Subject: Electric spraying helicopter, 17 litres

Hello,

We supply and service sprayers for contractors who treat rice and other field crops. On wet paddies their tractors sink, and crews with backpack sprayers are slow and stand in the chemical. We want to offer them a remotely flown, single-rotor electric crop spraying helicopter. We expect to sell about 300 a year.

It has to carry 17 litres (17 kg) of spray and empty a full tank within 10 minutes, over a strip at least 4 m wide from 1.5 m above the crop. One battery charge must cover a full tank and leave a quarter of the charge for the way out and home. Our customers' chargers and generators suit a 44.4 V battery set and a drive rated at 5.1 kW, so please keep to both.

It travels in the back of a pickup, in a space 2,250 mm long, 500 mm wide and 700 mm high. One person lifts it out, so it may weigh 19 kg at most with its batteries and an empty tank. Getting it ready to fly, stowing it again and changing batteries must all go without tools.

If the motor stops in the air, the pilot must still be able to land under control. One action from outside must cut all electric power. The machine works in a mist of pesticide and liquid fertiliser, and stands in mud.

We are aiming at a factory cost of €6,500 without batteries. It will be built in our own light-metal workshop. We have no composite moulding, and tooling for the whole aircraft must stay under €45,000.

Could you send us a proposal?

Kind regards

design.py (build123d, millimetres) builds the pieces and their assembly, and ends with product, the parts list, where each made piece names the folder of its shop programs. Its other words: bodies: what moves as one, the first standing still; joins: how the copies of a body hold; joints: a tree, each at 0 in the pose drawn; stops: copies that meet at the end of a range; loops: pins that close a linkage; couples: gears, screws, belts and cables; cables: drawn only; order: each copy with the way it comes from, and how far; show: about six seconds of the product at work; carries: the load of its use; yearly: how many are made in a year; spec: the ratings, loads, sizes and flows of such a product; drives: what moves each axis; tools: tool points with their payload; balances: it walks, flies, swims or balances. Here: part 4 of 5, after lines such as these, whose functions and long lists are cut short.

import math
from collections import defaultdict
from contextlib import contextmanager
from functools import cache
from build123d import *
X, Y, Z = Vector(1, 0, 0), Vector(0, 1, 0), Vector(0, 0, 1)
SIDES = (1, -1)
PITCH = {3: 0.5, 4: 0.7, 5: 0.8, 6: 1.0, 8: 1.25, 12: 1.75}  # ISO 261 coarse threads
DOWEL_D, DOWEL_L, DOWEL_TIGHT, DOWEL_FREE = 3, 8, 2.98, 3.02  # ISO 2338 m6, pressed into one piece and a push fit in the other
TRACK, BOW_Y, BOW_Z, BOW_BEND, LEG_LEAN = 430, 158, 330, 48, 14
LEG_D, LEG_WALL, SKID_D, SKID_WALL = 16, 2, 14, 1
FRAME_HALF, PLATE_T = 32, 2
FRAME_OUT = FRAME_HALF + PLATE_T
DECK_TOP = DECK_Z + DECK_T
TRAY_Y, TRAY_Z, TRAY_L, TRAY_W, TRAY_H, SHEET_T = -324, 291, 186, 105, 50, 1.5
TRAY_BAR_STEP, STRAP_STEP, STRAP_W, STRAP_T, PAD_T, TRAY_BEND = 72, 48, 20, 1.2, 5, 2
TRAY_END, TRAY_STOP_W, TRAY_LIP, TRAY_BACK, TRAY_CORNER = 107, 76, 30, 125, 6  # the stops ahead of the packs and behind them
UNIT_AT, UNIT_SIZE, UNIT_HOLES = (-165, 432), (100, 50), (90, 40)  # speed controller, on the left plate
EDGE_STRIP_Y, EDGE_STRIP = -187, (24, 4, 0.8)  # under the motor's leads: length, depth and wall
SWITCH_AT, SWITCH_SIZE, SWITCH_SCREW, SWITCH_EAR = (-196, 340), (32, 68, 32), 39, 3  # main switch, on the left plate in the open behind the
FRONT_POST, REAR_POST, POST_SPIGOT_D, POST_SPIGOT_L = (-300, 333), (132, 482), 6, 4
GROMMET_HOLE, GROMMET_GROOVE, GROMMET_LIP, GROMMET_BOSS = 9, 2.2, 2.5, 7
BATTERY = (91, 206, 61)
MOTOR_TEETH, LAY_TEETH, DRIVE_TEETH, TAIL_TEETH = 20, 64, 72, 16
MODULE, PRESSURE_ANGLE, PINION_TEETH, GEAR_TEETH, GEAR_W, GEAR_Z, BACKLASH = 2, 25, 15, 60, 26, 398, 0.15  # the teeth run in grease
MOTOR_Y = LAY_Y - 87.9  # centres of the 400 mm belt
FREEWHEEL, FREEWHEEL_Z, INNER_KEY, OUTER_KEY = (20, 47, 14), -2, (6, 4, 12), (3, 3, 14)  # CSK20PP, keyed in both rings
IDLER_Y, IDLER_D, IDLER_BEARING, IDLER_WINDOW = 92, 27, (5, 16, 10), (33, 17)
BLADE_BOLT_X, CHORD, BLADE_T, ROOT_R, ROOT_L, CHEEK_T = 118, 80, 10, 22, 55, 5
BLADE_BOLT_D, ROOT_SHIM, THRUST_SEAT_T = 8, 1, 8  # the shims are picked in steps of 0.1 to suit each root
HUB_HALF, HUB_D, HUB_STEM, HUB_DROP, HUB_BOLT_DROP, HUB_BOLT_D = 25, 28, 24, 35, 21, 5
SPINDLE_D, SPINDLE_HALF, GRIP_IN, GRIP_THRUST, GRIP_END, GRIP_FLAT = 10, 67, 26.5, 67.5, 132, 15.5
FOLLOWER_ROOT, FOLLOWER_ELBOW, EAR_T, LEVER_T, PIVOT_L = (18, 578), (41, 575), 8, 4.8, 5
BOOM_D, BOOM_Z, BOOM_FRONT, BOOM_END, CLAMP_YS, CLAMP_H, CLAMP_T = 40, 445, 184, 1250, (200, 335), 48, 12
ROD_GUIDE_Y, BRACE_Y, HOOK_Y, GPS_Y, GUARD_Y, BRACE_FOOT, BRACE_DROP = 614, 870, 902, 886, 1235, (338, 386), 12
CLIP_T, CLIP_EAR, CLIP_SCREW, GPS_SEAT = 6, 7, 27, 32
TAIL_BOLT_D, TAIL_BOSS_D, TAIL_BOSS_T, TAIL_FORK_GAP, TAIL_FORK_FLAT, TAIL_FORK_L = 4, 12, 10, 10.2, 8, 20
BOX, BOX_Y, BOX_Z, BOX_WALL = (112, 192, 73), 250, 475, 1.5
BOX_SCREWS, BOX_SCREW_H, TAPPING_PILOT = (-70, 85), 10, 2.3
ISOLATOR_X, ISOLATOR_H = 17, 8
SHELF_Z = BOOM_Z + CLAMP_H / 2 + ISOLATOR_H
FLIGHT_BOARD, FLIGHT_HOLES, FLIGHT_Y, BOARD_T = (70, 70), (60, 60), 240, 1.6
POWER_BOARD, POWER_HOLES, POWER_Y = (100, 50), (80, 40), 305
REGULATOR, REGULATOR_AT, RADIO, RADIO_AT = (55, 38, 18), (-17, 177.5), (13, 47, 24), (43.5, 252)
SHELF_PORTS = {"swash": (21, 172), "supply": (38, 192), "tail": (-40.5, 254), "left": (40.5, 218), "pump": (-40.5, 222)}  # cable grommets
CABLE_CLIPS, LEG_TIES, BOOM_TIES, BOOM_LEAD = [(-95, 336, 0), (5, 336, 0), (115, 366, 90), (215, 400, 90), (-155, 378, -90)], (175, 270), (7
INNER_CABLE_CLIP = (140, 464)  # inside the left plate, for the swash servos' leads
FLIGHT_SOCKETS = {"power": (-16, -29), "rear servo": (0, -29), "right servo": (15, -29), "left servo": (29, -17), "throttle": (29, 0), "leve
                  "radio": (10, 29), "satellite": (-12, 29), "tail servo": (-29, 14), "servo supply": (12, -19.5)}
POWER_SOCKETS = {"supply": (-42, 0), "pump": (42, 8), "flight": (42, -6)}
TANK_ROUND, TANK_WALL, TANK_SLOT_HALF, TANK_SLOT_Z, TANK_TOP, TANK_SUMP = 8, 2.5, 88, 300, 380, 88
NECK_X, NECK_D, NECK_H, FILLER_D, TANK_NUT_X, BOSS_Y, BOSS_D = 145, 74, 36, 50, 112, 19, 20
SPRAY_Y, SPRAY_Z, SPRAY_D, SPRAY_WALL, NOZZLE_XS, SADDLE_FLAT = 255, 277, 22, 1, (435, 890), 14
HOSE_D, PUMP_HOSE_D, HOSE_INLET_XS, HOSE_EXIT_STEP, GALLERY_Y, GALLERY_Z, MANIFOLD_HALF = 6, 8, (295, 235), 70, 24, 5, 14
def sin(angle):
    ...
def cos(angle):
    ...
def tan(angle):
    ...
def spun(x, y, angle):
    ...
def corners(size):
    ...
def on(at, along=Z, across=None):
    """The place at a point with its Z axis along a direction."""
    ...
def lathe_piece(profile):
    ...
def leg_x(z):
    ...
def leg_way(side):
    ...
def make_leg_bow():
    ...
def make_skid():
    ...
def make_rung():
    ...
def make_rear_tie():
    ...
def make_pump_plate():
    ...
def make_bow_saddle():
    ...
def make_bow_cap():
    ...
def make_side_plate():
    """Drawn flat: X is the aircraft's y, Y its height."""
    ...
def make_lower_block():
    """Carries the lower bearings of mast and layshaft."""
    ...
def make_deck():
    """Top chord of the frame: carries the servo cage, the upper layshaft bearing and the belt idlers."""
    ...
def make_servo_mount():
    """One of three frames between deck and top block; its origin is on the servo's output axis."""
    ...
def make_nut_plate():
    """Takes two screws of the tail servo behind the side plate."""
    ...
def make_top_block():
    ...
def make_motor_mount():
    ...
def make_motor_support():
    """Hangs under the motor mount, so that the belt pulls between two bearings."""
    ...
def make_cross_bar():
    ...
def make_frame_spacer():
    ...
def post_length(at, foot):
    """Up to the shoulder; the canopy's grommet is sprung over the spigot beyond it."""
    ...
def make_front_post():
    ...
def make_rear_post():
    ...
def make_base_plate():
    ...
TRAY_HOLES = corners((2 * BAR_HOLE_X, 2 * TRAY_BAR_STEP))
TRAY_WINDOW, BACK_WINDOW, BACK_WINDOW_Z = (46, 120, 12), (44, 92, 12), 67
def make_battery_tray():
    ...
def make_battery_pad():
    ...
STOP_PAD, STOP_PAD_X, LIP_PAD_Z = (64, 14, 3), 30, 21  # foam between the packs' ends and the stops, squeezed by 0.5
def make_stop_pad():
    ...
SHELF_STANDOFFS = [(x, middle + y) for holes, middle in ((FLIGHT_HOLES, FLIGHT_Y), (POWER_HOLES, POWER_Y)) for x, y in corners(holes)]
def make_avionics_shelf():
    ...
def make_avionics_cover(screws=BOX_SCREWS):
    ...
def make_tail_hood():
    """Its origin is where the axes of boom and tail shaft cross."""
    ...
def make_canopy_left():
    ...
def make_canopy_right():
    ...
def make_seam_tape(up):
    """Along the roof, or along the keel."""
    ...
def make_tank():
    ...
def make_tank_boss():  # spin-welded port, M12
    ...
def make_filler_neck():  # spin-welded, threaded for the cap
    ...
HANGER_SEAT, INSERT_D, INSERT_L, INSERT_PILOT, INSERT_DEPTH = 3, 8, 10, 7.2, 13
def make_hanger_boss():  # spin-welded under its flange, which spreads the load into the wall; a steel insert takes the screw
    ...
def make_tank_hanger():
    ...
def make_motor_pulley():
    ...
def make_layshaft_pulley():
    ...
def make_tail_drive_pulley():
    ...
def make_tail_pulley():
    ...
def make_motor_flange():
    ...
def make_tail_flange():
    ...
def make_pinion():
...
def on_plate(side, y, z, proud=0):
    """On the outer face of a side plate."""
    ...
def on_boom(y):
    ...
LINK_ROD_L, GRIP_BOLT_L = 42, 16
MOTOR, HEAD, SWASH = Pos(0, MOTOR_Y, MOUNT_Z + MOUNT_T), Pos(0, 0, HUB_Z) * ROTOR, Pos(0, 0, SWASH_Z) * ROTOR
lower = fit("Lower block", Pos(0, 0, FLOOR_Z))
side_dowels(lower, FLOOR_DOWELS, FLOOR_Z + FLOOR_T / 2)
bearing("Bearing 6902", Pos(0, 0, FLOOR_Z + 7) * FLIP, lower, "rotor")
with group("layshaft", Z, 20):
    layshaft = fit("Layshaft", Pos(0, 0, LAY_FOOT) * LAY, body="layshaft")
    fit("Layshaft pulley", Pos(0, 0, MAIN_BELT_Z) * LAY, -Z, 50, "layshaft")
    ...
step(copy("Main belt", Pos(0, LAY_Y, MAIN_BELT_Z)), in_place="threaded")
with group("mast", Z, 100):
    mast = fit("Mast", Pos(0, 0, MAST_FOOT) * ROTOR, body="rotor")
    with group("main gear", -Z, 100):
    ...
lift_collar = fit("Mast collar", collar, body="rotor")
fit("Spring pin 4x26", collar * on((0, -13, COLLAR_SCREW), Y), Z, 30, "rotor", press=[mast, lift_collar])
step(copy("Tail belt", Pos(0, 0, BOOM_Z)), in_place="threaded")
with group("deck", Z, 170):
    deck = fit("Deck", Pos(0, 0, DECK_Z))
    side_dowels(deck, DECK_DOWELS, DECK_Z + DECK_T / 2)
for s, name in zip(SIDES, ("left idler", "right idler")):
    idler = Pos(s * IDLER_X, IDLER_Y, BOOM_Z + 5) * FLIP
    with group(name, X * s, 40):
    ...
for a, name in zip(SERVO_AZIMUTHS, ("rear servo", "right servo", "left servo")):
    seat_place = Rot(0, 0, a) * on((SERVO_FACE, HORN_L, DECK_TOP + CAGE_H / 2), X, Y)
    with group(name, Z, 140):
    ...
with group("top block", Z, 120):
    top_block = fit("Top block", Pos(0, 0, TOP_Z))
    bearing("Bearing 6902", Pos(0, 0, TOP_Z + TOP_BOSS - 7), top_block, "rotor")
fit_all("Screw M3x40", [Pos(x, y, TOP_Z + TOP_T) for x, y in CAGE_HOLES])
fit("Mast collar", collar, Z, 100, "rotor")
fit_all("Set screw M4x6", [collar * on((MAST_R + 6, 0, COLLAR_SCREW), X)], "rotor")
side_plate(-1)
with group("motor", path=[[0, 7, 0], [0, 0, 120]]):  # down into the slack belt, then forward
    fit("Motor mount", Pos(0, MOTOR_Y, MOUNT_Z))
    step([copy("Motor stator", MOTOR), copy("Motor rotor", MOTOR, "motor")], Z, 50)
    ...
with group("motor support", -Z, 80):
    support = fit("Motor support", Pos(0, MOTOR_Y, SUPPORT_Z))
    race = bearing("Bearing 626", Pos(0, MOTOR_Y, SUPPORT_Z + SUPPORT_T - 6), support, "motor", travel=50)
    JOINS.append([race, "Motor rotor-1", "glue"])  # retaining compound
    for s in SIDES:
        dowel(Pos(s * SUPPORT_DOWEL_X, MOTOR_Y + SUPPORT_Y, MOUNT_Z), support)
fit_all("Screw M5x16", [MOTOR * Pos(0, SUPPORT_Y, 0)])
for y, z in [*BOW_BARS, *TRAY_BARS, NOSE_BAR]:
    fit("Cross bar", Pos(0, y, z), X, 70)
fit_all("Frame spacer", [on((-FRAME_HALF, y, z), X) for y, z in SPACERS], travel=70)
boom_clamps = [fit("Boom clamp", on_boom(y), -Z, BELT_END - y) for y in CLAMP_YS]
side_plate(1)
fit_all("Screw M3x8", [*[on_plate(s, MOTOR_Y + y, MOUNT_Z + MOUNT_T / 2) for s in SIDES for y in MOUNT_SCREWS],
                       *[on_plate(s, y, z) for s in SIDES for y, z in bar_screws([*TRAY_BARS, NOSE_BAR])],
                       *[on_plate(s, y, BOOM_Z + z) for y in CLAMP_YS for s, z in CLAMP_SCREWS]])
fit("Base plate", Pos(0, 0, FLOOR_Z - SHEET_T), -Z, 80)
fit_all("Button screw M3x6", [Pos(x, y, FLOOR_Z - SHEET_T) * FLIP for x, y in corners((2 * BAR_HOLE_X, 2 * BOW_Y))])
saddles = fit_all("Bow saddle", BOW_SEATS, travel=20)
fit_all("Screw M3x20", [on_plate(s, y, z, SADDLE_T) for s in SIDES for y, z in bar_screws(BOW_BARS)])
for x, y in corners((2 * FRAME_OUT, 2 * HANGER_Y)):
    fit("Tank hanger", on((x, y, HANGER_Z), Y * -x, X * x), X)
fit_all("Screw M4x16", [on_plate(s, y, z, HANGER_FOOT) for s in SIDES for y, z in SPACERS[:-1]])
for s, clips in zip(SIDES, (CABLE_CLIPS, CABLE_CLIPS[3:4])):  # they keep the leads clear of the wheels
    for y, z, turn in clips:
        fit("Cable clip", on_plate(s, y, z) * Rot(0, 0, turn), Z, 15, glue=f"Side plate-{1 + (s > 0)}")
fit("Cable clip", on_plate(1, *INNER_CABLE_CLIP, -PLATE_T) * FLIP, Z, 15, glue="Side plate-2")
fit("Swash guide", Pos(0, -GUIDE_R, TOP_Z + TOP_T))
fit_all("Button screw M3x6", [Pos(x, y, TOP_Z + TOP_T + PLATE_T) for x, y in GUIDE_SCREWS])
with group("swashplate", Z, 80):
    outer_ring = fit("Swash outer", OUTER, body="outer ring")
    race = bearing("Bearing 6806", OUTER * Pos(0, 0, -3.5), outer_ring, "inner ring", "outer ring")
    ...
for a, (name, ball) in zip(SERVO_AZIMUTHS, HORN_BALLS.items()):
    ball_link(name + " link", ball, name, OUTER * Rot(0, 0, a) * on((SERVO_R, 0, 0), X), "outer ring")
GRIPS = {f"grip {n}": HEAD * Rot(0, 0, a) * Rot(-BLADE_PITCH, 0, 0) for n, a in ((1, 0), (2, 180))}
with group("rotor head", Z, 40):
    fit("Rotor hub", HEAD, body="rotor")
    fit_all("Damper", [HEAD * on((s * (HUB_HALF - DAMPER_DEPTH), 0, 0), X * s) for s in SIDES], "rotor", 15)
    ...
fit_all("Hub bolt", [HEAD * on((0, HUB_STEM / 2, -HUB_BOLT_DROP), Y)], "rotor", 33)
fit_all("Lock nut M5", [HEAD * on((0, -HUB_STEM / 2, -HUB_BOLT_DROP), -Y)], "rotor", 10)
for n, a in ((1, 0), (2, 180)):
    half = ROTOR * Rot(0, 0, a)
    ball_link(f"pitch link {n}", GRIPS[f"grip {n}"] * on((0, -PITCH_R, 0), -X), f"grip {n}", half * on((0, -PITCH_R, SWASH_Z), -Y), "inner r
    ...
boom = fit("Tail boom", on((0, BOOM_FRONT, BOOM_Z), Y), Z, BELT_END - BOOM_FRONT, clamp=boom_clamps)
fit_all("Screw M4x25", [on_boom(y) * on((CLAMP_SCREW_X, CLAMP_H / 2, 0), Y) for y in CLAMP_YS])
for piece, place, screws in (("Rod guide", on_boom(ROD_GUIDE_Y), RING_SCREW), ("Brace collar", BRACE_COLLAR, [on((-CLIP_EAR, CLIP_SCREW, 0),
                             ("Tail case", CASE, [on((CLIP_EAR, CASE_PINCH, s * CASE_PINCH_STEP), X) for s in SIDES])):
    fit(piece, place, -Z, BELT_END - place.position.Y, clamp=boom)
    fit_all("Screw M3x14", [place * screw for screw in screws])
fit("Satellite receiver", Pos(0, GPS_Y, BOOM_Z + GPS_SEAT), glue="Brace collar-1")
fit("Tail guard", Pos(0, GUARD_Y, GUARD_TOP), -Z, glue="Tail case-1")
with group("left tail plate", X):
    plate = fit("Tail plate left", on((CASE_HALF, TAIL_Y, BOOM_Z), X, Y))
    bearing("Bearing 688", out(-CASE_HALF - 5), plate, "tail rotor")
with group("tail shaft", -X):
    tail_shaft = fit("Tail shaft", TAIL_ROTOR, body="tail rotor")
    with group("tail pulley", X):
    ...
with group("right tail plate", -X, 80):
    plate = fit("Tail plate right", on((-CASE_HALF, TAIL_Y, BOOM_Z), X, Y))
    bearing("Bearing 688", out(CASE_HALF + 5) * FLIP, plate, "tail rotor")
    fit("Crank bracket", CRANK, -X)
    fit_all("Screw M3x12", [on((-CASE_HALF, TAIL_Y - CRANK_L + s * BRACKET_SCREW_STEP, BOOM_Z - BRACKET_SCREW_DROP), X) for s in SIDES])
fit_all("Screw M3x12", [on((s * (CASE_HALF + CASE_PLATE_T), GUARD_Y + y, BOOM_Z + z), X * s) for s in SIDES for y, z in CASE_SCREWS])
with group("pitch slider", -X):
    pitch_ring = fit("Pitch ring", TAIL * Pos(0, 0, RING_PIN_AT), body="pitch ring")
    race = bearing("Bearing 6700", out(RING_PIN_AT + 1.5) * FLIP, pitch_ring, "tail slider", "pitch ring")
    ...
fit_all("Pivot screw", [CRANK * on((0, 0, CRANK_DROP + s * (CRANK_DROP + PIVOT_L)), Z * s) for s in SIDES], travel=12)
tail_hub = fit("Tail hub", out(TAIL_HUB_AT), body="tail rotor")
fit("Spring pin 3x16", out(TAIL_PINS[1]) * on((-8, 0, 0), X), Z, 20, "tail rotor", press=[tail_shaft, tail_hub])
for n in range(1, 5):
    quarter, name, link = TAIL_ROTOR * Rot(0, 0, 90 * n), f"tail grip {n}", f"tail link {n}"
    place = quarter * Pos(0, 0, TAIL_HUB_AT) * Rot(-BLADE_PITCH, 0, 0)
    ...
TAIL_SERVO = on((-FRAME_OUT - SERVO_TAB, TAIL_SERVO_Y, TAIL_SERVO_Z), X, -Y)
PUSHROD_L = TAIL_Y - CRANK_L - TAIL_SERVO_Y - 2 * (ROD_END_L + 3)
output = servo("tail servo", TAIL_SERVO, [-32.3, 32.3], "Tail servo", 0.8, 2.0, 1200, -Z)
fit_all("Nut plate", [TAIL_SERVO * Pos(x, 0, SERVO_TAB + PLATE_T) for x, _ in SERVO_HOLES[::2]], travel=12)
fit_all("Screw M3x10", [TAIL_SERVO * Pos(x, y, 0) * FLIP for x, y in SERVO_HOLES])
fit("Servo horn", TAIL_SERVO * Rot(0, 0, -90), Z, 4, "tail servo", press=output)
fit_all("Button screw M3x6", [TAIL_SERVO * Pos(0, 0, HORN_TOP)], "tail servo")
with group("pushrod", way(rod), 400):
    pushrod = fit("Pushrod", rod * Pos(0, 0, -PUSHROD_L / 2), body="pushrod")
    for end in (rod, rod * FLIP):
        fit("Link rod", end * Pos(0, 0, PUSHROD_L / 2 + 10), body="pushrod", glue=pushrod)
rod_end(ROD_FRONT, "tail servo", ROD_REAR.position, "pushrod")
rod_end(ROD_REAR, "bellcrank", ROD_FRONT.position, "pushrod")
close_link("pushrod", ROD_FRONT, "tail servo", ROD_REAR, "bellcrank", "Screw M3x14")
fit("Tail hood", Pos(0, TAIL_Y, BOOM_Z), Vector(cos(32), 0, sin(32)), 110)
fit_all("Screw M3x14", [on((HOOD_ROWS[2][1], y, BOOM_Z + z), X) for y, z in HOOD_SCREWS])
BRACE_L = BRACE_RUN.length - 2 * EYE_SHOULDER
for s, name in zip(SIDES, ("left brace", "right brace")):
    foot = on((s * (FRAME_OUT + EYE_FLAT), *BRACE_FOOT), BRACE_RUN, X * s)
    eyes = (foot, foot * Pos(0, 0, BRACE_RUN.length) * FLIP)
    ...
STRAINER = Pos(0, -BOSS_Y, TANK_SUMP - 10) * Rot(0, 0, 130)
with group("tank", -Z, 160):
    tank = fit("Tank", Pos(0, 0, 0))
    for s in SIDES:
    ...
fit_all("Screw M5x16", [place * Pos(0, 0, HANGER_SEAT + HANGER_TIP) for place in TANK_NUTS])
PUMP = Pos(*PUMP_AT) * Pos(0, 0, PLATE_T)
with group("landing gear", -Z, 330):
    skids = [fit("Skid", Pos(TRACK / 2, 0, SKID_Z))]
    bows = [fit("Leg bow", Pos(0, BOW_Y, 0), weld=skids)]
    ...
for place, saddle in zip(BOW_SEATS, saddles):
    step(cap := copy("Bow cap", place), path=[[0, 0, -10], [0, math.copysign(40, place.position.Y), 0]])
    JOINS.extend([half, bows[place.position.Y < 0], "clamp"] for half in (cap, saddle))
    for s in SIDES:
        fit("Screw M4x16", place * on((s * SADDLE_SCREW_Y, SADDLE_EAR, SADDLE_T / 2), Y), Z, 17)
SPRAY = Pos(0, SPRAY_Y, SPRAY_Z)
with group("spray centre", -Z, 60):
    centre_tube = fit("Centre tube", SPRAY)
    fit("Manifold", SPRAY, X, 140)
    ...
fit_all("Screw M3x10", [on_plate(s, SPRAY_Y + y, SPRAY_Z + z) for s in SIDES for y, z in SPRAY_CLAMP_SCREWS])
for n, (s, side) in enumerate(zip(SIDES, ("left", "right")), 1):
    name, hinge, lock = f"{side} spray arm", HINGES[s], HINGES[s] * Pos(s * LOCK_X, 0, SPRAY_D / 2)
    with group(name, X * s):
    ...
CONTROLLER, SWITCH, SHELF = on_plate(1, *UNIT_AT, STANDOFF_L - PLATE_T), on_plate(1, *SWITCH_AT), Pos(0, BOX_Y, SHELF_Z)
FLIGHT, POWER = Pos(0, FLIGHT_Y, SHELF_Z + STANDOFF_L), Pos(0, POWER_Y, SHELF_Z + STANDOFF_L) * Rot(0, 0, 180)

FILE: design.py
fit("Edge strip", Pos(FRAME_HALF + PLATE_T / 2, EDGE_STRIP_Y, DECK_TOP), Z, 15, glue="Side plate-2")
fit("Speed controller", CONTROLLER)
fit_all("Button screw M3x8", [CONTROLLER * Pos(x, y, 2) for x, y in corners(UNIT_HOLES)])
switch = fit("Power switch", SWITCH)
fit_all("Screw M3x10", [SWITCH * Pos(0, s * SWITCH_SCREW, SWITCH_EAR) for s in SIDES])
fit_all("Lock nut M3", [SWITCH * Pos(0, s * SWITCH_SCREW, -PLATE_T) * FLIP for s in SIDES], travel=7)
ISOLATORS = [Pos(s * ISOLATOR_X, y, SHELF_Z - ISOLATOR_H) for s in SIDES for y in CLAMP_YS]
fit_all("Isolator", ISOLATORS, travel=10)
with group("avionics", Z):
    shelf = fit("Avionics shelf", SHELF)
    for x, y in SHELF_STANDOFFS:
        fit("Standoff", Pos(x, y, SHELF_Z), -Z, 10, press=shelf)
    for x, y in SHELF_PORTS.values():
        fit("Cable grommet", Pos(x, y, SHELF_Z), snap=shelf)
    for piece, place, holes in (("Flight board", FLIGHT, FLIGHT_HOLES), ("Power board", POWER, POWER_HOLES)):
        fit(piece, place)
        fit_all("Button screw M3x8", [place * Pos(x, y, BOARD_T) for x, y in corners(holes)])
    for piece, at in (("Radio", RADIO_AT), ("Servo regulator", REGULATOR_AT)):  # on adhesive pads; the shelf cools the regulator
        fit(piece, Pos(*at, SHELF_Z + SHEET_T), glue=shelf)
fit_all("Button screw M3x6", [place * Pos(0, 0, ISOLATOR_H + SHEET_T) for place in ISOLATORS])
fit("Avionics cover", Pos(0, BOX_Y, BOX_Z))
fit_all("Tapping screw", [SHELF * on((s * (BOX[0] / 2 - 0.2), y, BOX_SCREW_H), X * s) for s in SIDES for y in BOX_SCREWS], travel=12)

# Ties hold the leads to the legs and the boom
for piece, tube, place in [*[("Leg tie", bows[0], on((s * leg_x(z), BOW_Y, z), leg_way(s), Y)) for s in SIDES for z in LEG_TIES],
                           *[("Boom tie", boom, on_boom(y) * Rot(0, 0, BOOM_LEAD)) for y in BOOM_TIES]]:
    step(band := copy(piece, place), in_place="tied")
    JOINS.append([band, tube, "tie"])

# Batteries, canopy and blades
TRAY = Pos(0, TRAY_Y, TRAY_Z)
with group("battery tray", Z, 180):
    tray = fit("Battery tray", TRAY)
    for s in SIDES:
        fit("Front post", on((s * TRAY_W / 2, *FRONT_POST), X * s))
        fit_all("Button screw M4x10", [on((s * (TRAY_W / 2 - SHEET_T), *FRONT_POST), X * -s)])
fit_all("Button screw M3x8", [TRAY * Pos(x, y, SHEET_T) for x, y in TRAY_HOLES])
fit("Battery pad", TRAY * Pos(0, 0, SHEET_T), glue=tray)
fit("Stop pad", TRAY * on((0, SHEET_T - TRAY_END, LIP_PAD_Z), Y, X), Z, 10, glue=tray)
for s in SIDES:
    fit("Stop pad", TRAY * on((s * STOP_PAD_X, TRAY_END - SHEET_T, BACK_WINDOW_Z), -Y, Z), Z, 10, glue=tray)
packs = [fit("Battery", TRAY * Pos(0, 0, SHEET_T + PAD_T + k * BATTERY[2]), Z, 180) for k in range(2)]
for s in SIDES:
    step(strap := copy("Battery strap", TRAY * Pos(0, s * STRAP_STEP, 0)), in_place="tied")
    JOINS.extend([strap, other, "tie"] for other in (tray, *packs))
    fit("Rear post", on_plate(s, *REAR_POST))
    fit_all("Button screw M4x10", [on_plate(s, *REAR_POST, -PLATE_T) * FLIP])
step(strap := copy("Long strap", TRAY), in_place="tied")
JOINS.extend([strap, other, "tie"] for other in (tray, packs[1]))
for socket in PACK_SOCKETS:
    fit("Pack plug", SWITCH * socket, Z, PLUG_NOSE + 2, press=switch)  # a push fit, drawn out by hand once the canopy is off
CANOPY_SEATS = [on((s * (foot + post_length(at, foot) + GROMMET_BOSS), *at), X * s) for s in SIDES for at, foot in ((FRONT_POST, TRAY_W / 2), (REAR_POST, FRAME_OUT))]
with group("canopy", -Y, 600):
    left = fit("Canopy left", Pos(0, 0, 0))
    right = fit("Canopy right", Pos(0, 0, 0), -X, glue=left)  # solvent-welded seam
    for piece in ("Roof tape", "Keel tape"):
        step(tape := copy(piece, Pos(0, 0, 0)), in_place="poured")
        JOINS.extend([tape, half, "glue"] for half in (left, right))
    for place in CANOPY_SEATS:
        fit("Canopy grommet", place, snap=left if place.position.X > 0 else right)
fit_all("Thumb screw", [place * Pos(0, 0, GROMMET_GROOVE + GROMMET_LIP) for place in CANOPY_SEATS], travel=17)
BLADE_FOLD = 112
for n, (grip, place) in enumerate(GRIPS.items(), 1):
    name, bolt = f"blade {n}", place * Pos(BLADE_BOLT_X, 0, 0)
    with group(name, way(place, X)):
        blade = fit("Main blade", bolt, body=name)
        fit("Trailing edge", bolt, Y, body=name, glue=blade)
        weight = fit("Blade weight", bolt * Pos(*WEIGHT_AT), -Z, body=name, glue=blade)
        for x in WEIGHT_PINS:
            fit("Pin 4x18", bolt * Pos(x, WEIGHT_AT[1], -9), body=name, glue=weight)
        step(filler := copy("Blade filler", bolt, name), in_place="poured")
        JOINS.append([filler, blade, "glue"])
        fit("Root bush", bolt, body=name, glue=blade)
        cheeks = [fit("Root cheek", bolt * Pos(0, 0, (s * (BLADE_T + CHEEK_T) - CHEEK_T) / 2), Z * s, body=name, glue=blade) for s in SIDES]
    shims = [fit("Root shim", face * Pos(0, 0, ROOT_T / 2), Y, body=grip) for face in (bolt, bolt * FLIP)]
    fit("Blade bolt", bolt * Pos(0, 0, GRIP_FLAT), Z, 45, grip)
    fit_all("Lock nut M8", [bolt * Pos(0, 0, -GRIP_FLAT) * FLIP], grip, 14)
    joint(f"blade fold {n}", "hinge", grip, bolt, travel=[-BLADE_FOLD, BLADE_FOLD], moves=name, holds_by=[shims[0], cheeks[0]])
fit("Arming plug", SWITCH * ARMING_SOCKET, Z, PLUG_NOSE + 2, "arming plug")  # last of all, with the canopy on
joint("arming plug", "slide", "frame", SWITCH * ARMING_SOCKET * Pos(0, 0, -PLUG_NOSE / 2), travel=[0, PLUG_NOSE + 2], comes_out=True)

# Retaining compound keeps the inner rings from creeping on mast and tail shaft
JOINS += [[f"Bearing {size} inner-{n}", shaft, "glue"] for size, shaft in ((6902, mast), (688, tail_shaft)) for n in (1, 2)]

# The motor gives 2.4 N m at 115 A and 3.8 N m at the current limit of 180 A; belt and gears reduce 12.8:1 and lose 6 %
DRIVES.insert(0, {"joint": "main rotor", "by": ["Motor stator-1", "Motor rotor-1"], "rated": 28.8, "peak": 45, "speed": 1300 * 6})
COUPLES += [{"follows": "layshaft", "drive": "main rotor", "ratio": -GEAR_TEETH / PINION_TEETH, "between": ["Pinion-1", "Main gear-1"]},
            {"follows": "motor", "drive": "layshaft", "between": [motor_pulley, "Layshaft pulley-1"], "belt": "Main belt-1"},
            {"follows": "tail rotor", "drive": "main rotor", "ratio": DRIVE_TEETH / TAIL_TEETH, "between": [tail_pulley, drive_pulley], "belt": "Tail belt-1"}]


# ---------------------------------------------------------------- hoses and wiring

def cable(d, finish, *stations):
    """Stations are (point, direction) on the frame, or (point, direction, body)."""
    return {"d": d, "finish": finish, "through": [[s[2] if len(s) > 2 else "frame", list(s[0]), list(Vector(s[1]).normalized())] for s in stations]}


def arm_hose(s, x, inlet_x, level):
    """From the manifold past the hinge, along inside the arm, and out over the top into the nozzle at x."""
    arm, exit_x = f"{'left' if s > 0 else 'right'} spray arm", x - HOSE_EXIT_STEP
    at = lambda along, back, up, lean=(0, 0), body=arm: ((s * along, SPRAY_Y + back, SPRAY_Z + up), (s, *lean), body)
    past_stem = [at(inlet_x + 50, -3, -4), at(NOZZLE_XS[0] - HOSE_EXIT_STEP, 0, -5), at(NOZZLE_XS[0], 6.5, 0)] if x > NOZZLE_XS[0] else []
    return cable(HOSE_D, HOSE, at(MANIFOLD_HALF + BARB_L, GALLERY_Y, level * GALLERY_Z, body="frame"), at(60, GALLERY_Y, level * GALLERY_Z, body="frame"),
                 at(inlet_x - 40, GALLERY_Y - 1, level * 3.2), at(inlet_x, 10.5, 0, (-0.6, 0)), *past_stem,
                 at(exit_x - 35, 0, 1.5), at(exit_x, 0, 10.5, (0, 0.9)), at(x - 32, 0, 38),
                 at(x - ELBOW_L * cos(ELBOW_RISE), 0, ELBOW_Z + ELBOW_L * sin(ELBOW_RISE), (0, -tan(ELBOW_RISE))))


def through_clip(s, n, shift=0.0):
    y, z, turn = CABLE_CLIPS[n]
    dy, dz = spun(0, shift, turn)
    return (s * (FRAME_OUT + CLIP_EYE), y + dy, z + dz), (0, *spun(1, 0, turn))


def under_the_wheels(s, shift=0.0):
    """Along the foot of a side plate, and up again behind the main gear."""
    (x, _, z), _ = second = through_clip(s, 1, shift)
    return [through_clip(s, 0, shift), second, ((x, CABLE_CLIPS[2][0] - 28, z), Y), through_clip(s, 2, shift)]


def above_tail_belt(dx, dz):
    y, z = INNER_CABLE_CLIP
    return (FRAME_HALF - CLIP_EYE + dx, y, z + dz), Y

def along_leg(s, up):
    return [((s * leg_x(z), BOW_Y + LEG_D / 2 + TIE_EYE, z), leg_way(s) * up) for z in LEG_TIES[::up]]


def along_boom(y, lift=TIE_EYE):
    x, z = spun(BOOM_D / 2 + lift, 0, BOOM_LEAD)
    return (x, y, BOOM_Z + z), -Y


def flight_socket(name):
    return Vector(point(FLIGHT, (*FLIGHT_SOCKETS[name], BOARD_T)))


def power_socket(name):
    return Vector(point(POWER, (*POWER_SOCKETS[name], BOARD_T)))


def regulator_lead(x):
    return Vector(REGULATOR_AT[0] + x, REGULATOR_AT[1], SHELF_Z + SHEET_T + REGULATOR[2])


def arch(start, end, height=46):
    """Inside the avionics box: up from one point, and down onto another."""
    return [(start, Z), (Vector((start.X + end.X) / 2, (start.Y + end.Y) / 2, SHELF_Z + height), (end.X - start.X, end.Y - start.Y, 0)), (end, -Z)]


def into_box(port, shift, end, height=46):
    """Up through a grommet in the shelf, and down onto a socket."""
    start = Vector(*SHELF_PORTS[port], SHELF_Z) + Vector(*shift)
    return [(start - Z * 2, Z), *arch(start + Z * 14, end, height)]


def to_flight_board(port, shift, socket):
    return into_box(port, shift, flight_socket(socket))


HOSE, PLUS, LEAD = "#e6ebe2 plastic", "#b3221a plastic", "black rubber"
CABLES = [cable(PUMP_HOSE_D, HOSE, (point(STRAINER, (0, -24, -11)), way(STRAINER, -Y)), ((55, 70, 68), (0.2, 1, 0.2)), ((58, 135, 108), (0, 1, 0.5)), (point(PUMP, PUMP_INLET), -X)),
          cable(PUMP_HOSE_D, HOSE, (point(PUMP, PUMP_OUTLET), Y), ((0, SPRAY_Y + GALLERY_Y, 200), Z), (point(SPRAY, (0, GALLERY_Y, -SADDLE_FLAT - BARB_L)), Z)),
          cable(HOSE_D, HOSE, (point(SPRAY, (0, GALLERY_Y, SADDLE_FLAT + BARB_L)), Z), (point(SPRAY, (0, 26, 50)), Z), (point(SPRAY, (0, 3, 73)), -Y), (point(SPRAY, (0, -20, 50)), -Z),
                (point(SPRAY, (0, -ELBOW_L * cos(ELBOW_RISE), ELBOW_Z + ELBOW_L * sin(ELBOW_RISE))), (0, cos(ELBOW_RISE), -sin(ELBOW_RISE)))),
          *[arm_hose(s, *hose) for s in SIDES for hose in zip(NOZZLE_XS, HOSE_INLET_XS, SIDES)]]
for socket, z in zip(PACK_SOCKETS, (350, 385)):  # each pack's two leads to its plug; 10 mm2, silicone
    for s, finish in zip(SIDES, (PLUS, LEAD)):
        pole = Vector(point(SWITCH * socket, (0, 0, PLUG[2]))) + Z * s * PLUG_POLE
        CABLES.append(cable(6.5, finish, ((BATTERY[0] / 2, -345, z + s * 3.7), X), ((68, FRONT_POST[0], z + s * 3.7), Y), (pole, Y)))
for s, finish in zip(SIDES, (PLUS, LEAD)):  # switch to speed controller
    x, y, z = point(SWITCH, (2 + s * 6, SWITCH_SIZE[1] / 2, 18))
    CABLES.append(cable(6.5, finish, ((x, y, z), Z), ((x, y + 3, UNIT_AT[1] - UNIT_SIZE[1] / 2), Z)))
for k, a in enumerate((-62, -51, -40)):  # motor phases, over the plate's edge and down beside the motor
    y, (x0, y0), inward = -197 + 6 * k, spun(37, 0, a), Vector(*spun(-1, 0, a))
    CABLES.append(cable(5, LEAD, ((57, y, UNIT_AT[1] + UNIT_SIZE[1] / 2), Z), (((57 + x0) / 2, y, DECK_TOP + 18), -X), ((x0, MOTOR_Y + y0, DECK_TOP), -Z),
                        ((x0, MOTOR_Y + y0, 432), -Z), (MOTOR.position + Z * 8 - inward * 28, inward)))
OUTLETS = [point(SWITCH, (SWITCH_SIZE[0] / 2, y, 21)) for y in (28, 18)]  # fused in the switch
CABLES += [
    cable(4, PLUS, (OUTLETS[0], Y), *under_the_wheels(1, -0.3), ((42, 168, 432), (0, 1, 0.7)), *into_box("supply", (0, -2.2), regulator_lead(15))),
    cable(3, PLUS, (OUTLETS[1], Y), *under_the_wheels(1, -4), ((42, 172, 428), (0, 1, 0.7)), *into_box("supply", (0, 2.2), power_socket("supply"), 60)),
    cable(5, PLUS, *arch(regulator_lead(-15), flight_socket("servo supply"), 56)),
    cable(4, LEAD, *arch(power_socket("flight"), flight_socket("power"), 60)),
    cable(4, LEAD, (point(PUMP, (-45, 0, PUMP_AXIS)), -X), ((-158, 172, 128), (-1, 0, 0.7)), *along_leg(-1, 1), ((-95, 184, 318), (1, 0.4, 0.5)), through_clip(-1, 3),
          *into_box("pump", (0, 0), power_socket("pump"), 52)),
    cable(2.5, LEAD, ((-50, 4, 478), -X), ((-72, 22, 478), Y), ((-15, 100, 472), (1, 0.8, 0)), above_tail_belt(-2.5, -1), *to_flight_board("swash", (-3, -1), "rear servo")),
    cable(2.5, LEAD, ((21.5, -45.3, 478), spun(1, 0, -60)), ((45, -56, 478), X), ((68, -10, 478), Y), ((66, 50, 478), Y), ((20, 104, 476), (-0.2, 1, -0.3)), above_tail_belt(0, -4),
          *to_flight_board("swash", (0, 3), "right servo")),
    cable(2.5, LEAD, ((28.5, 41.3, 478), spun(1, 0, 60)), ((24, 100, 469), Y), above_tail_belt(2.5, -1), *to_flight_board("swash", (3, -1), "left servo")),
    cable(2.5, LEAD, (point(TAIL_SERVO, (30, 0, -22)), -Y), ((-58, 236, 423), Z), *to_flight_board("tail", (0, -2.5), "tail servo")),
    cable(3, LEAD, ((0, GPS_Y - 33, BOOM_Z + GPS_SEAT + 4), -Y), along_boom(BOOM_TIES[0]), along_boom(ROD_GUIDE_Y, 7), along_boom(BOOM_TIES[1]), ((-44, 335, 452), -Y), ((-42, 280, 452), -Y),
          *to_flight_board("tail", (0, 2), "satellite")),
    cable(2.5, LEAD, ((52, UNIT_AT[0] + 40, 447), Y), ((51, -112, 425), -Z), ((48, -133, 401), (0, -1, -0.2)), through_clip(1, 4), ((38, -130, 355), (0, 1, -0.6)),
          *under_the_wheels(1, 3.5), ((48, 165, 425), (0, 1, 0.7)), *to_flight_board("left", (0, -2.5), "throttle")),
    cable(2.5, LEAD, ((0, BOSS_Y, TANK_SUMP - 20), -Z), ((3, 32, 57), Y), ((50, 122, 72), (1, 0.6, 0.4)), ((155, 167, 128), (1, 0.2, 0.8)), *along_leg(1, 1), ((95, 184, 318), (-1, 0.4, 0.5)),
          through_clip(1, 3), *to_flight_board("left", (0, 2.5), "level")),
    cable(2.5, LEAD, *arch(Vector(RADIO_AT[0], RADIO_AT[1] + 18, SHELF_Z + SHEET_T + RADIO[2]), flight_socket("radio")))]


def copies(piece, shape):
    return [place * shape for place in PLACES[piece]]


if __name__ == "__main__":
    assembly = Compound(children=[
        *copies("Leg bow", make_leg_bow()),  # Leg bow
        *copies("Skid", make_skid()),  # Skid
        *copies("Rung", make_rung()),  # Rung
        *copies("Rear tie", make_rear_tie()),  # Rear tie
        *copies("Pump plate", make_pump_plate()),  # Pump plate
        *copies("Side plate", make_side_plate()),  # Side plate
        *copies("Base plate", make_base_plate()),  # Base plate
        *copies("Swash guide", make_swash_guide()),  # Swash guide
        *copies("Bow saddle", make_bow_saddle()),  # Bow saddle
        *copies("Bow cap", make_bow_cap()),  # Bow cap
        *copies("Lower block", make_lower_block()),  # Lower block
        *copies("Deck", make_deck()),  # Deck
        *copies("Servo mount", make_servo_mount()),  # Servo mount
        *copies("Top block", make_top_block()),  # Top block
        *copies("Motor mount", make_motor_mount()),  # Motor mount
        *copies("Tank hanger", make_tank_hanger()),  # Tank hanger
        *copies("Gear hub", make_gear_hub()),  # Gear hub
        *copies("Swash inner", make_swash_inner()),  # Swash inner
        *copies("Swash outer", make_swash_outer()),  # Swash outer
        *copies("Rotor hub", make_rotor_hub()),  # Rotor hub
        *copies("Blade grip", make_blade_grip()),  # Blade grip
        *copies("Pitch arm", make_pitch_arm()),  # Pitch arm
        *copies("Follower arm", make_follower_arm()),  # Follower arm
        *copies("Follower eye", make_follower_eye()),  # Follower eye
        *copies("Rod guide", make_rod_guide()),  # Rod guide
        *copies("Arm hooks", make_arm_hooks()),  # Arm hooks
        *copies("Tail case", make_tail_case()),  # Tail case
        *copies("Tail plate left", make_tail_plate_left()),  # Tail plate left
        *copies("Tail plate right", make_tail_plate_right()),  # Tail plate right
        *copies("Crank bracket", make_crank_bracket()),  # Crank bracket
        *copies("Bellcrank", make_bellcrank()),  # Bellcrank
        *copies("Pitch ring", make_pitch_ring()),  # Pitch ring
        *copies("Pitch spider", make_pitch_spider()),  # Pitch spider
        *copies("Tail hub", make_tail_hub()),  # Tail hub
        *copies("Tail grip", make_tail_grip()),  # Tail grip
        *copies("Cross bar", make_cross_bar()),  # Cross bar
        *copies("Frame spacer", make_frame_spacer()),  # Frame spacer
        *copies("Front post", make_front_post()),  # Front post
        *copies("Rear post", make_rear_post()),  # Rear post
        *copies("Battery tray", make_battery_tray()),  # Battery tray
        *copies("Avionics shelf", make_avionics_shelf()),  # Avionics shelf
        *copies("Boom clamp", make_boom_clamp()),  # Boom clamp
        *copies("Spray clamp", make_spray_clamp()),  # Spray clamp
        *copies("Brace eye", make_brace_eye()),  # Brace eye
        *copies("Nut plate", make_nut_plate()),  # Nut plate
        *copies("Manifold", make_manifold()),  # Manifold
        *copies("Centre tube", make_centre_tube()),  # Centre tube
        *copies("Spray arm left", make_spray_arm_left()),  # Spray arm left
        *copies("Spray arm right", make_spray_arm_right()),  # Spray arm right
        *copies("Motor pulley", make_motor_pulley()),  # Motor pulley
        *copies("Layshaft pulley", make_layshaft_pulley()),  # Layshaft pulley
        *copies("Tail drive pulley", make_tail_drive_pulley()),  # Tail drive pulley
        *copies("Tail pulley", make_tail_pulley()),  # Tail pulley
        *copies("Motor flange", make_motor_flange()),  # Motor flange
        *copies("Tail flange", make_tail_flange()),  # Tail flange
        *copies("Mast collar", make_mast_collar()),  # Mast collar
        *copies("Idler spacer", make_idler_spacer()),  # Idler spacer
        *copies("Root cheek", make_root_cheek()),  # Root cheek
        *copies("Root bush", make_root_bush()),  # Root bush
        *copies("Brace collar", make_brace_collar()),  # Brace collar
        *copies("Short spacer", make_short_spacer()),  # Short spacer
        *copies("Long spacer", make_long_spacer()),  # Long spacer
        *copies("Hinge fork", make_hinge_fork()),  # Hinge fork
        *copies("Hinge tongue", make_hinge_tongue()),  # Hinge tongue
        *copies("Tail guard", make_tail_guard()),  # Tail guard
        *copies("Pinion", make_pinion()),  # Pinion
        *copies("Freewheel sleeve", make_freewheel_sleeve()),  # Freewheel sleeve
        *copies("Mast", make_mast()),  # Mast
        *copies("Layshaft", make_layshaft()),  # Layshaft
        *copies("Spindle", make_spindle()),  # Spindle
        *copies("Tail shaft", make_tail_shaft()),  # Tail shaft
        *copies("Blade weight", make_blade_weight()),  # Blade weight
        *copies("Pitch sleeve", make_pitch_sleeve()),  # Pitch sleeve
        *copies("Main gear", make_main_gear()),  # Main gear
        *copies("Nozzle saddle", make_nozzle_saddle()),  # Nozzle saddle
        *copies("Tip cap", make_tip_cap()),  # Tip cap
        *copies("Guide roller", make_guide_roller()),  # Guide roller
        *copies("Battery pad", make_battery_pad()),  # Battery pad
        *copies("Avionics cover", make_avionics_cover()),  # Avionics cover
        *copies("Tail hood", make_tail_hood()),  # Tail hood
        *copies("Canopy left", make_canopy_left()),  # Canopy left
        *copies("Canopy right", make_canopy_right()),  # Canopy right
        *copies("Tank", make_tank()),  # Tank
        *copies("Tank boss", make_tank_boss()),  # Tank boss
        *copies("Filler neck", make_filler_neck()),  # Filler neck
        *copies("Hanger boss", make_hanger_boss()),  # Hanger boss
        *copies("Main blade", make_main_blade()),  # Main blade
        *copies("Tail blade", make_tail_blade()),  # Tail blade
        *copies("Flight board", make_flight_board()),  # Flight board
        *copies("Power board", make_power_board()),  # Power board
        *copies("Motor support", make_motor_support()),  # Motor support
        *copies("Idler roller", make_idler_roller()),  # Idler roller
        *copies("Thrust seat", make_thrust_seat()),  # Thrust seat
        *copies("Trailing edge", make_trailing_edge()),  # Trailing edge
        *copies("Stop pad", make_stop_pad()),  # Stop pad
        *copies("Button screw M3x6", make_button_screw(3, 6)),  # Button screw M3x6
        *copies("Button screw M3x8", make_button_screw(3, 8)),  # Button screw M3x8
        *copies("Button screw M4x10", make_button_screw(4, 10)),  # Button screw M4x10
        *copies("Button screw M4x16", make_button_screw(4, 16)),  # Button screw M4x16
        *copies("Screw M3x8", make_cap_screw(3, 8)),  # Screw M3x8
        *copies("Screw M3x10", make_cap_screw(3, 10)),  # Screw M3x10
        *copies("Screw M3x12", make_cap_screw(3, 12)),  # Screw M3x12
        *copies("Screw M3x14", make_cap_screw(3, 14)),  # Screw M3x14
        *copies("Screw M3x16", make_cap_screw(3, 16)),  # Screw M3x16
        *copies("Screw M3x20", make_cap_screw(3, 20)),  # Screw M3x20
        *copies("Screw M3x40", make_cap_screw(3, 40)),  # Screw M3x40
        *copies("Screw M4x12", make_cap_screw(4, 12)),  # Screw M4x12
        *copies("Screw M4x16", make_cap_screw(4, 16)),  # Screw M4x16
        *copies("Screw M4x25", make_cap_screw(4, 25)),  # Screw M4x25
        *copies("Screw M5x16", make_cap_screw(5, 16)),  # Screw M5x16
        *copies("Screw M5x25", make_cap_screw(5, 25)),  # Screw M5x25
        *copies("Screw M6x30", make_cap_screw(6, 30)),  # Screw M6x30
        *copies("Set screw M4x6", make_set_screw(4, 6)),  # Set screw M4x6
        *copies("Stud M3x14", make_ring(0, 3, -14)),  # Stud M3x14
        *copies("Lock nut M3", make_lock_nut(3)),  # Lock nut M3
        *copies("Lock nut M4", make_lock_nut(4)),  # Lock nut M4
        *copies("Lock nut M5", make_lock_nut(5)),  # Lock nut M5
        *copies("Lock nut M6", make_lock_nut(6)),  # Lock nut M6
        *copies("Lock nut M8", make_lock_nut(8)),  # Lock nut M8
        *copies("Washer M3", make_ring(3.2, 7, 0.5)),  # Washer M3
        *copies("Pin 3x8", make_dowel(DOWEL_D, DOWEL_L)),  # Pin 3x8
        *copies("Pin 4x18", make_dowel(4, 18)),  # Pin 4x18
        *copies("Jam nut", make_jam_nut()),  # Jam nut
        *copies("Link rod", make_ring(0, 3, -LINK_ROD_L)),  # Link rod
        *copies("Standoff", make_standoff()),  # Standoff
        *copies("Tapping screw", make_tapping_screw()),  # Tapping screw
        *copies("Bearing 6902 inner", make_inner_ring(15, 28, 7)),  # Bearing 6902 inner
        *copies("Bearing 6902 outer", make_outer_ring(15, 28, 7)),  # Bearing 6902 outer
        *copies("Bearing 6900 inner", make_inner_ring(10, 22, 6)),  # Bearing 6900 inner
        *copies("Bearing 6900 outer", make_outer_ring(10, 22, 6)),  # Bearing 6900 outer
        *copies("Bearing 6800 inner", make_inner_ring(10, 19, 5)),  # Bearing 6800 inner
        *copies("Bearing 6800 outer", make_outer_ring(10, 19, 5)),  # Bearing 6800 outer
        *copies("Bearing 688 inner", make_inner_ring(8, 16, 5)),  # Bearing 688 inner
        *copies("Bearing 688 outer", make_outer_ring(8, 16, 5)),  # Bearing 688 outer
        *copies("Bearing 626 inner", make_inner_ring(6, 19, 6)),  # Bearing 626 inner
        *copies("Bearing 626 outer", make_outer_ring(6, 19, 6)),  # Bearing 626 outer
        *copies("Bearing 6806 inner", make_inner_ring(30, 42, 7)),  # Bearing 6806 inner
        *copies("Bearing 6806 outer", make_outer_ring(30, 42, 7)),  # Bearing 6806 outer
        *copies("Bearing 6700 inner", make_inner_ring(10, 15, 4)),  # Bearing 6700 inner
        *copies("Bearing 6700 outer", make_outer_ring(10, 15, 4)),  # Bearing 6700 outer
        *copies("Bearing MR105 inner", make_inner_ring(5, 10, 4)),  # Bearing MR105 inner
        *copies("Bearing MR105 outer", make_outer_ring(5, 10, 4)),  # Bearing MR105 outer
        *copies("Idler inner", make_inner_ring(*IDLER_BEARING)),  # Idler inner
        *copies("Idler outer", make_outer_ring(*IDLER_BEARING)),  # Idler outer
        *copies("Needle washer", make_ring(8.1, 21, 2.75)),  # Needle washer
        *copies("Needle race", make_ring(8.04, 21, 4.75)),  # Needle race
        *copies("Grip bolt", make_shoulder_screw(8, GRIP_BOLT_L, 6, 11)),  # Grip bolt
        *copies("Blade bolt", make_cap_screw(BLADE_BOLT_D, 42)),  # Blade bolt
        *copies("Root shim", make_ring(BLADE_BOLT_D + 0.2, 24, ROOT_SHIM)),  # Root shim
        *copies("Tail blade bolt", make_cap_screw(TAIL_BOLT_D, 22)),  # Tail blade bolt
        *copies("Guide screw", make_shoulder_screw(4, GUIDE_PIN_L, 3)),  # Guide screw
        *copies("Hub bolt", make_shoulder_screw(HUB_BOLT_D, HUB_STEM - 1, HUB_BOLT_D, 9, play=0.01)),  # Hub bolt
        *copies("Thrust washer 5", make_ring(5.2, 10, 1)),  # Thrust washer 5
        *copies("Thrust race 5", make_ring(5, 9.8, 3)),  # Thrust race 5
        *copies("Spindle shim", make_ring(10.05, 13, SPINDLE_SHIM_T)),  # Spindle shim
        *copies("Tail shim", make_ring(5.05, 6.8, 0.5)),  # Tail shim
        *copies("Freewheel inner", make_freewheel_ring(make_inner_ring, INNER_KEY, INNER_KEY_AT)),  # Freewheel inner
        *copies("Freewheel outer", make_freewheel_ring(make_outer_ring, OUTER_KEY, OUTER_KEY_AT)),  # Freewheel outer
        *copies("Key 6x4x12", make_key(*INNER_KEY)),  # Key 6x4x12
        *copies("Key 3x3x14", make_key(*OUTER_KEY)),  # Key 3x3x14
        *copies("Snap ring 47", make_snap_ring(*OUTER_CLIP)),  # Snap ring 47
        *copies("Snap ring 20", make_snap_ring(*INNER_CLIP)),  # Snap ring 20
        *copies("Snap ring 30", make_snap_ring(*SWASH_CLIP)),  # Snap ring 30
        *copies("Snap ring 15", make_snap_ring(*RING_CLIP[:2], 1)),  # Snap ring 15
        *copies("Snap ring 10", make_snap_ring(*SLEEVE_CLIP)),  # Snap ring 10
        *copies("Damper", lathe_piece(DAMPER)),  # Damper
        *copies("Swash ball", make_swash_ball()),  # Swash ball
        *copies("Swash race", make_swash_race()),  # Swash race
        *copies("Rod end", make_rod_end()),  # Rod end
        *copies("Link ball", make_link_ball()),  # Link ball
        *copies("Tail link", make_tail_link()),  # Tail link
        *copies("Tail link ball", make_link_ball()),  # Tail link ball
        *copies("Pivot screw", make_shoulder_screw(4, PIVOT_L, 3)),  # Pivot screw
        *copies("Pivot bush", make_pivot_bush()),  # Pivot bush
        *copies("Tail spindle", make_shoulder_screw(5, 20, 4)),  # Tail spindle
        *copies("Swash servo case", make_servo_case()),  # Swash servo case
        *copies("Swash servo output", make_servo_output()),  # Swash servo output
        *copies("Tail servo case", make_servo_case()),  # Tail servo case
        *copies("Tail servo output", make_servo_output()),  # Tail servo output
        *copies("Servo horn", make_servo_horn()),  # Servo horn
        *copies("Motor stator", make_motor_stator()),  # Motor stator
        *copies("Motor rotor", make_motor_rotor()),  # Motor rotor
        *copies("Main belt", make_main_belt()),  # Main belt
        *copies("Tail belt", make_tail_belt()),  # Tail belt

        *copies("Tail boom", make_ring(BOOM_D - 2, BOOM_D, BOOM_END - BOOM_FRONT)),  # Tail boom
        *copies("Brace tube", make_ring(6, 8, BRACE_L)),  # Brace tube
        *copies("Pushrod", make_ring(3.1, 5, PUSHROD_L)),  # Pushrod
        *copies("Satellite receiver", make_satellite_receiver()),  # Satellite receiver
        *copies("Strainer", make_strainer()),  # Strainer
        *copies("Level sensor", make_level_sensor()),  # Level sensor
        *copies("Filler cap", make_filler_cap()),  # Filler cap
        *copies("Threaded insert", make_ring(5, INSERT_D, -INSERT_L)),  # Threaded insert
        *copies("Skid plug", make_skid_plug()),  # Skid plug
        *copies("Pump", make_pump()),  # Pump
        *copies("Nozzle body", make_nozzle_body()),  # Nozzle body
        *copies("Nozzle cap", make_nozzle_cap()),  # Nozzle cap
        *copies("Hose elbow", make_hose_elbow()),  # Hose elbow
        *copies("Nozzle seal", make_ring(*NOZZLE_SEAL)),  # Nozzle seal
        *copies("Hose barb", make_hose_barb(HOSE_D)),  # Hose barb
        *copies("Inlet barb", make_hose_barb(PUMP_HOSE_D)),  # Inlet barb
        *copies("Spring pin 3x16", make_spring_pin(3, 16)),  # Spring pin 3x16
        *copies("Spring pin 4x20", make_spring_pin(4, 20)),  # Spring pin 4x20
        *copies("Spring pin 4x26", make_spring_pin(4, 26)),  # Spring pin 4x26
        *copies("Spring pin 5x24", make_spring_pin(5, 24)),  # Spring pin 5x24
        *copies("Blade filler", make_blade_filler()),  # Blade filler
        *copies("Roof tape", make_seam_tape(1)),  # Roof tape
        *copies("Keel tape", make_seam_tape(-1)),  # Keel tape
        *copies("Slot grommet", make_slot_grommet()),  # Slot grommet
        *copies("Edge strip", make_edge_strip()),  # Edge strip
        *copies("Cable clip", make_cable_clip()),  # Cable clip
        *copies("Boom tie", make_cable_tie(BOOM_D)),  # Boom tie
        *copies("Leg tie", make_cable_tie(LEG_D)),  # Leg tie
        *copies("Thumb screw", make_thumb_screw()),  # Thumb screw
        *copies("Lock pin", make_lock_pin()),  # Lock pin
        *copies("Speed controller", make_speed_controller()),  # Speed controller
        *copies("Power switch", make_power_switch()),  # Power switch
        *copies("Arming plug", make_plug(grip=True)),  # Arming plug
        *copies("Pack plug", make_plug()),  # Pack plug
        *copies("Servo regulator", make_case(REGULATOR, 2)),  # Servo regulator
        *copies("Isolator", make_isolator()),  # Isolator
        *copies("Cable grommet", make_grommet(11, 13, SHEET_T, 1.5, 1.5)),  # Cable grommet
        *copies("Canopy grommet", make_grommet(POST_SPIGOT_D, GROMMET_HOLE, GROMMET_GROOVE, GROMMET_LIP, GROMMET_BOSS)),  # Canopy grommet
        *copies("Radio", make_case(RADIO, 2)),  # Radio
        *copies("Battery", make_case(BATTERY, 4)),  # Battery
        *copies("Battery strap", make_battery_strap()),  # Battery strap
        *copies("Long strap", make_long_strap()),  # Long strap
    ])


def made(name, material, finish, **words):
    return {name: {"folder": name.lower().replace(" ", "_"), "material": material, "finish": finish, **words}}


def unit(name, finish, material, grams, **words):
    return {"bought": name, "finish": finish, "material": material, "grams": grams, **words}


def thread(d, at, along, length, male=False, pitch=None):
    return {"male": male, "d": d, "pitch": pitch or PITCH[d], "from": list(at), "to": list(Vector(at) + along * length)}


def driven(angle):
    """Under power the freewheel is locked."""
    return {"main rotor": angle, "freewheel": 0}


def swash(rear, right, left):
    return {"rear servo": rear, "right servo": right, "left servo": left}


AL7075, AL6061, AL5052 = "aluminium 7075-T6", "aluminium 6061-T6", "aluminium 5052-H32"
STEEL, ACETAL = "alloy steel 42CrMo4", "acetal (POM)"  # the steel as sold, tempered to 30 HRC
RED, BLACK, BRIGHT = "#c0281e anodised aluminium", "#1e2022 anodised aluminium", "anodised aluminium"
WHITE, CREAM, NATURAL, BLADE_GREY = "#f1efe6 paint", "#e9e4cf plastic", "#dedcc4 plastic", "#b4bab8 paint"

product = {
    "name": "Single-rotor electric crop spraying helicopter, 17 L",
    "yearly": 300,
    "pieces": {
        **made("Leg bow", AL6061, WHITE),
        **made("Skid", AL6061, WHITE),
        **made("Rung", AL6061, WHITE),
        **made("Rear tie", AL6061, WHITE),
        **made("Pump plate", AL6061, WHITE),
        **made("Side plate", AL7075, BLACK),
        **made("Base plate", AL7075, BLACK),
        **made("Swash guide", AL5052, BLACK),
        **made("Bow saddle", AL7075, RED),
        **made("Bow cap", AL7075, RED),
        **made("Lower block", AL7075, RED),
        **made("Deck", AL7075, RED),
        **made("Servo mount", AL7075, RED),
        **made("Top block", AL7075, RED),
        **made("Motor mount", AL7075, RED),
        **made("Tank hanger", AL7075, RED),
        **made("Gear hub", AL7075, RED),
        **made("Swash inner", AL7075, RED),
        **made("Swash outer", AL7075, RED),
        **made("Rotor hub", AL7075, RED),
        **made("Blade grip", AL7075, RED),
        **made("Pitch arm", AL7075, RED),
        **made("Follower arm", AL7075, RED),
        **made("Follower eye", AL7075, RED),
        **made("Rod guide", AL7075, RED),
        **made("Arm hooks", AL7075, RED),
        **made("Tail case", AL7075, RED),
        **made("Tail plate left", AL7075, RED),
        **made("Tail plate right", AL7075, RED),
        **made("Crank bracket", AL7075, RED),
        **made("Bellcrank", AL7075, RED),
        **made("Pitch ring", AL7075, RED),
        **made("Pitch spider", AL7075, RED),
        **made("Tail hub", AL7075, RED),
        **made("Tail grip", AL7075, RED),
        **made("Cross bar", AL6061, RED),
        **made("Frame spacer", AL6061, RED),
        **made("Front post", AL6061, RED),
        **made("Rear post", AL6061, RED),
        **made("Battery tray", AL5052, BLACK),
        **made("Avionics shelf", AL5052, BLACK),
        **made("Boom clamp", AL7075, BLACK),
        **made("Spray clamp", AL7075, BLACK),
        **made("Brace eye", AL7075, BLACK),
        **made("Nut plate", AL7075, BLACK),
        **made("Manifold", AL6061, BLACK),
        **made("Centre tube", AL6061, BLACK),
        **made("Spray arm left", AL6061, BLACK),
        **made("Spray arm right", AL6061, BLACK),
        **made("Motor pulley", AL7075, BRIGHT),
        **made("Layshaft pulley", AL7075, BRIGHT),
        **made("Tail drive pulley", AL7075, BRIGHT),
        **made("Tail pulley", AL7075, BRIGHT),
        **made("Motor flange", AL7075, BRIGHT),
        **made("Tail flange", AL7075, BRIGHT),
        **made("Mast collar", AL7075, BRIGHT),
        **made("Idler spacer", AL7075, BRIGHT),
        **made("Root cheek", AL7075, BRIGHT),
        **made("Root bush", AL7075, BRIGHT),
        **made("Brace collar", AL7075, BRIGHT),
        **made("Short spacer", AL7075, BRIGHT),
        **made("Long spacer", AL7075, BRIGHT),
        **made("Hinge fork", AL7075, BRIGHT),
        **made("Hinge tongue", AL7075, BRIGHT),
        **made("Tail guard", AL7075, BRIGHT),
        **made("Pinion", STEEL, "blackened steel"),
        **made("Freewheel sleeve", STEEL, "blackened steel"),
        **made("Mast", STEEL, "steel"),
        **made("Layshaft", STEEL, "steel"),
        **made("Spindle", STEEL, "steel"),
        **made("Tail shaft", STEEL, "steel"),
        **made("Blade weight", "stainless steel 304", "steel"),
        **made("Pitch sleeve", "phosphor bronze", "bronze"),
        **made("Main gear", ACETAL, "white plastic"),
        **made("Nozzle saddle", ACETAL, "black plastic"),
        **made("Tip cap", ACETAL, "black plastic"),
        **made("Guide roller", ACETAL, "black plastic"),
        **made("Battery pad", "foam", "black rubber"),
        **made("Avionics cover", "ASA", CREAM),
        **made("Tail hood", "PA12", CREAM),
        **made("Canopy left", "ASA", WHITE),
        **made("Canopy right", "ASA", WHITE),
        **made("Tank", "HDPE", NATURAL),
        **made("Tank boss", "HDPE", NATURAL),
        **made("Filler neck", "HDPE", NATURAL),
        **made("Hanger boss", "HDPE", NATURAL),
        **made("Main blade", "beech", BLADE_GREY),
        **made("Tail blade", "PA6-GF30", "black plastic"),
        **made("Flight board", "FR4", "green plastic"),
        **made("Power board", "FR4", "green plastic"),
        **made("Motor support", AL7075, RED),
        **made("Idler roller", AL7075, BRIGHT),
        **made("Thrust seat", AL7075, BRIGHT),
        **made("Trailing edge", "spruce", BLADE_GREY),
        **made("Stop pad", "foam", "black rubber"),
        "Button screw M3x6": {"bought": "ISO7380 M3x6"},
        "Button screw M3x8": {"bought": "ISO7380 M3x8"},
        "Button screw M4x10": {"bought": "ISO7380 M4x10"},
        "Button screw M4x16": {"bought": "ISO7380 M4x16"},
        "Screw M3x8": {"bought": "ISO4762 M3x8"},
        "Screw M3x10": {"bought": "ISO4762 M3x10"},
        "Screw M3x12": {"bought": "ISO4762 M3x12"},
        "Screw M3x14": {"bought": "ISO4762 M3x14"},
        "Screw M3x16": {"bought": "ISO4762 M3x16"},
        "Screw M3x20": {"bought": "ISO4762 M3x20"},
        "Screw M3x40": {"bought": "ISO4762 M3x40"},
        "Screw M4x12": {"bought": "ISO4762 M4x12"},
        "Screw M4x16": {"bought": "ISO4762 M4x16"},
        "Screw M4x25": {"bought": "ISO4762 M4x25"},
        "Screw M5x16": {"bought": "ISO4762 M5x16"},
        "Screw M5x25": {"bought": "ISO4762 M5x25"},
        "Screw M6x30": {"bought": "ISO4762 M6x30"},
        "Set screw M4x6": {"bought": "ISO4026 M4x6"},
        "Stud M3x14": {"bought": "ROD M3x14"},
        "Lock nut M3": {"bought": "ISO10511 M3"},
        "Lock nut M4": {"bought": "ISO10511 M4"},
        "Lock nut M5": {"bought": "ISO7040 M5"},
        "Lock nut M6": {"bought": "ISO7040 M6"},
        "Lock nut M8": {"bought": "ISO7040 M8"},
        "Washer M3": {"bought": "ISO7089 M3"},
        "Pin 3x8": {"bought": "ISO2338 3x8"},
        "Pin 4x18": {"bought": "ISO2338 4x18"},
        "Jam nut": {"bought": "ISO4032 M3"},
        "Link rod": {"bought": "ROD M3x42"},
        "Standoff": {"bought": "STANDOFF M3x8"},
        "Tapping screw": {"bought": "TAPPING 2.9x9.5"},
        "Bearing 6902 inner": {"bought": "BEARING 6902"},
        "Bearing 6902 outer": {"bought": "BEARING 6902"},
        "Bearing 6900 inner": {"bought": "BEARING 6900"},
        "Bearing 6900 outer": {"bought": "BEARING 6900"},
        "Bearing 6800 inner": {"bought": "BEARING 6800"},
        "Bearing 6800 outer": {"bought": "BEARING 6800"},
        "Bearing 688 inner": {"bought": "BEARING 688"},
        "Bearing 688 outer": {"bought": "BEARING 688"},
        "Bearing 626 inner": {"bought": "BEARING 626"},
        "Bearing 626 outer": {"bought": "BEARING 626"},
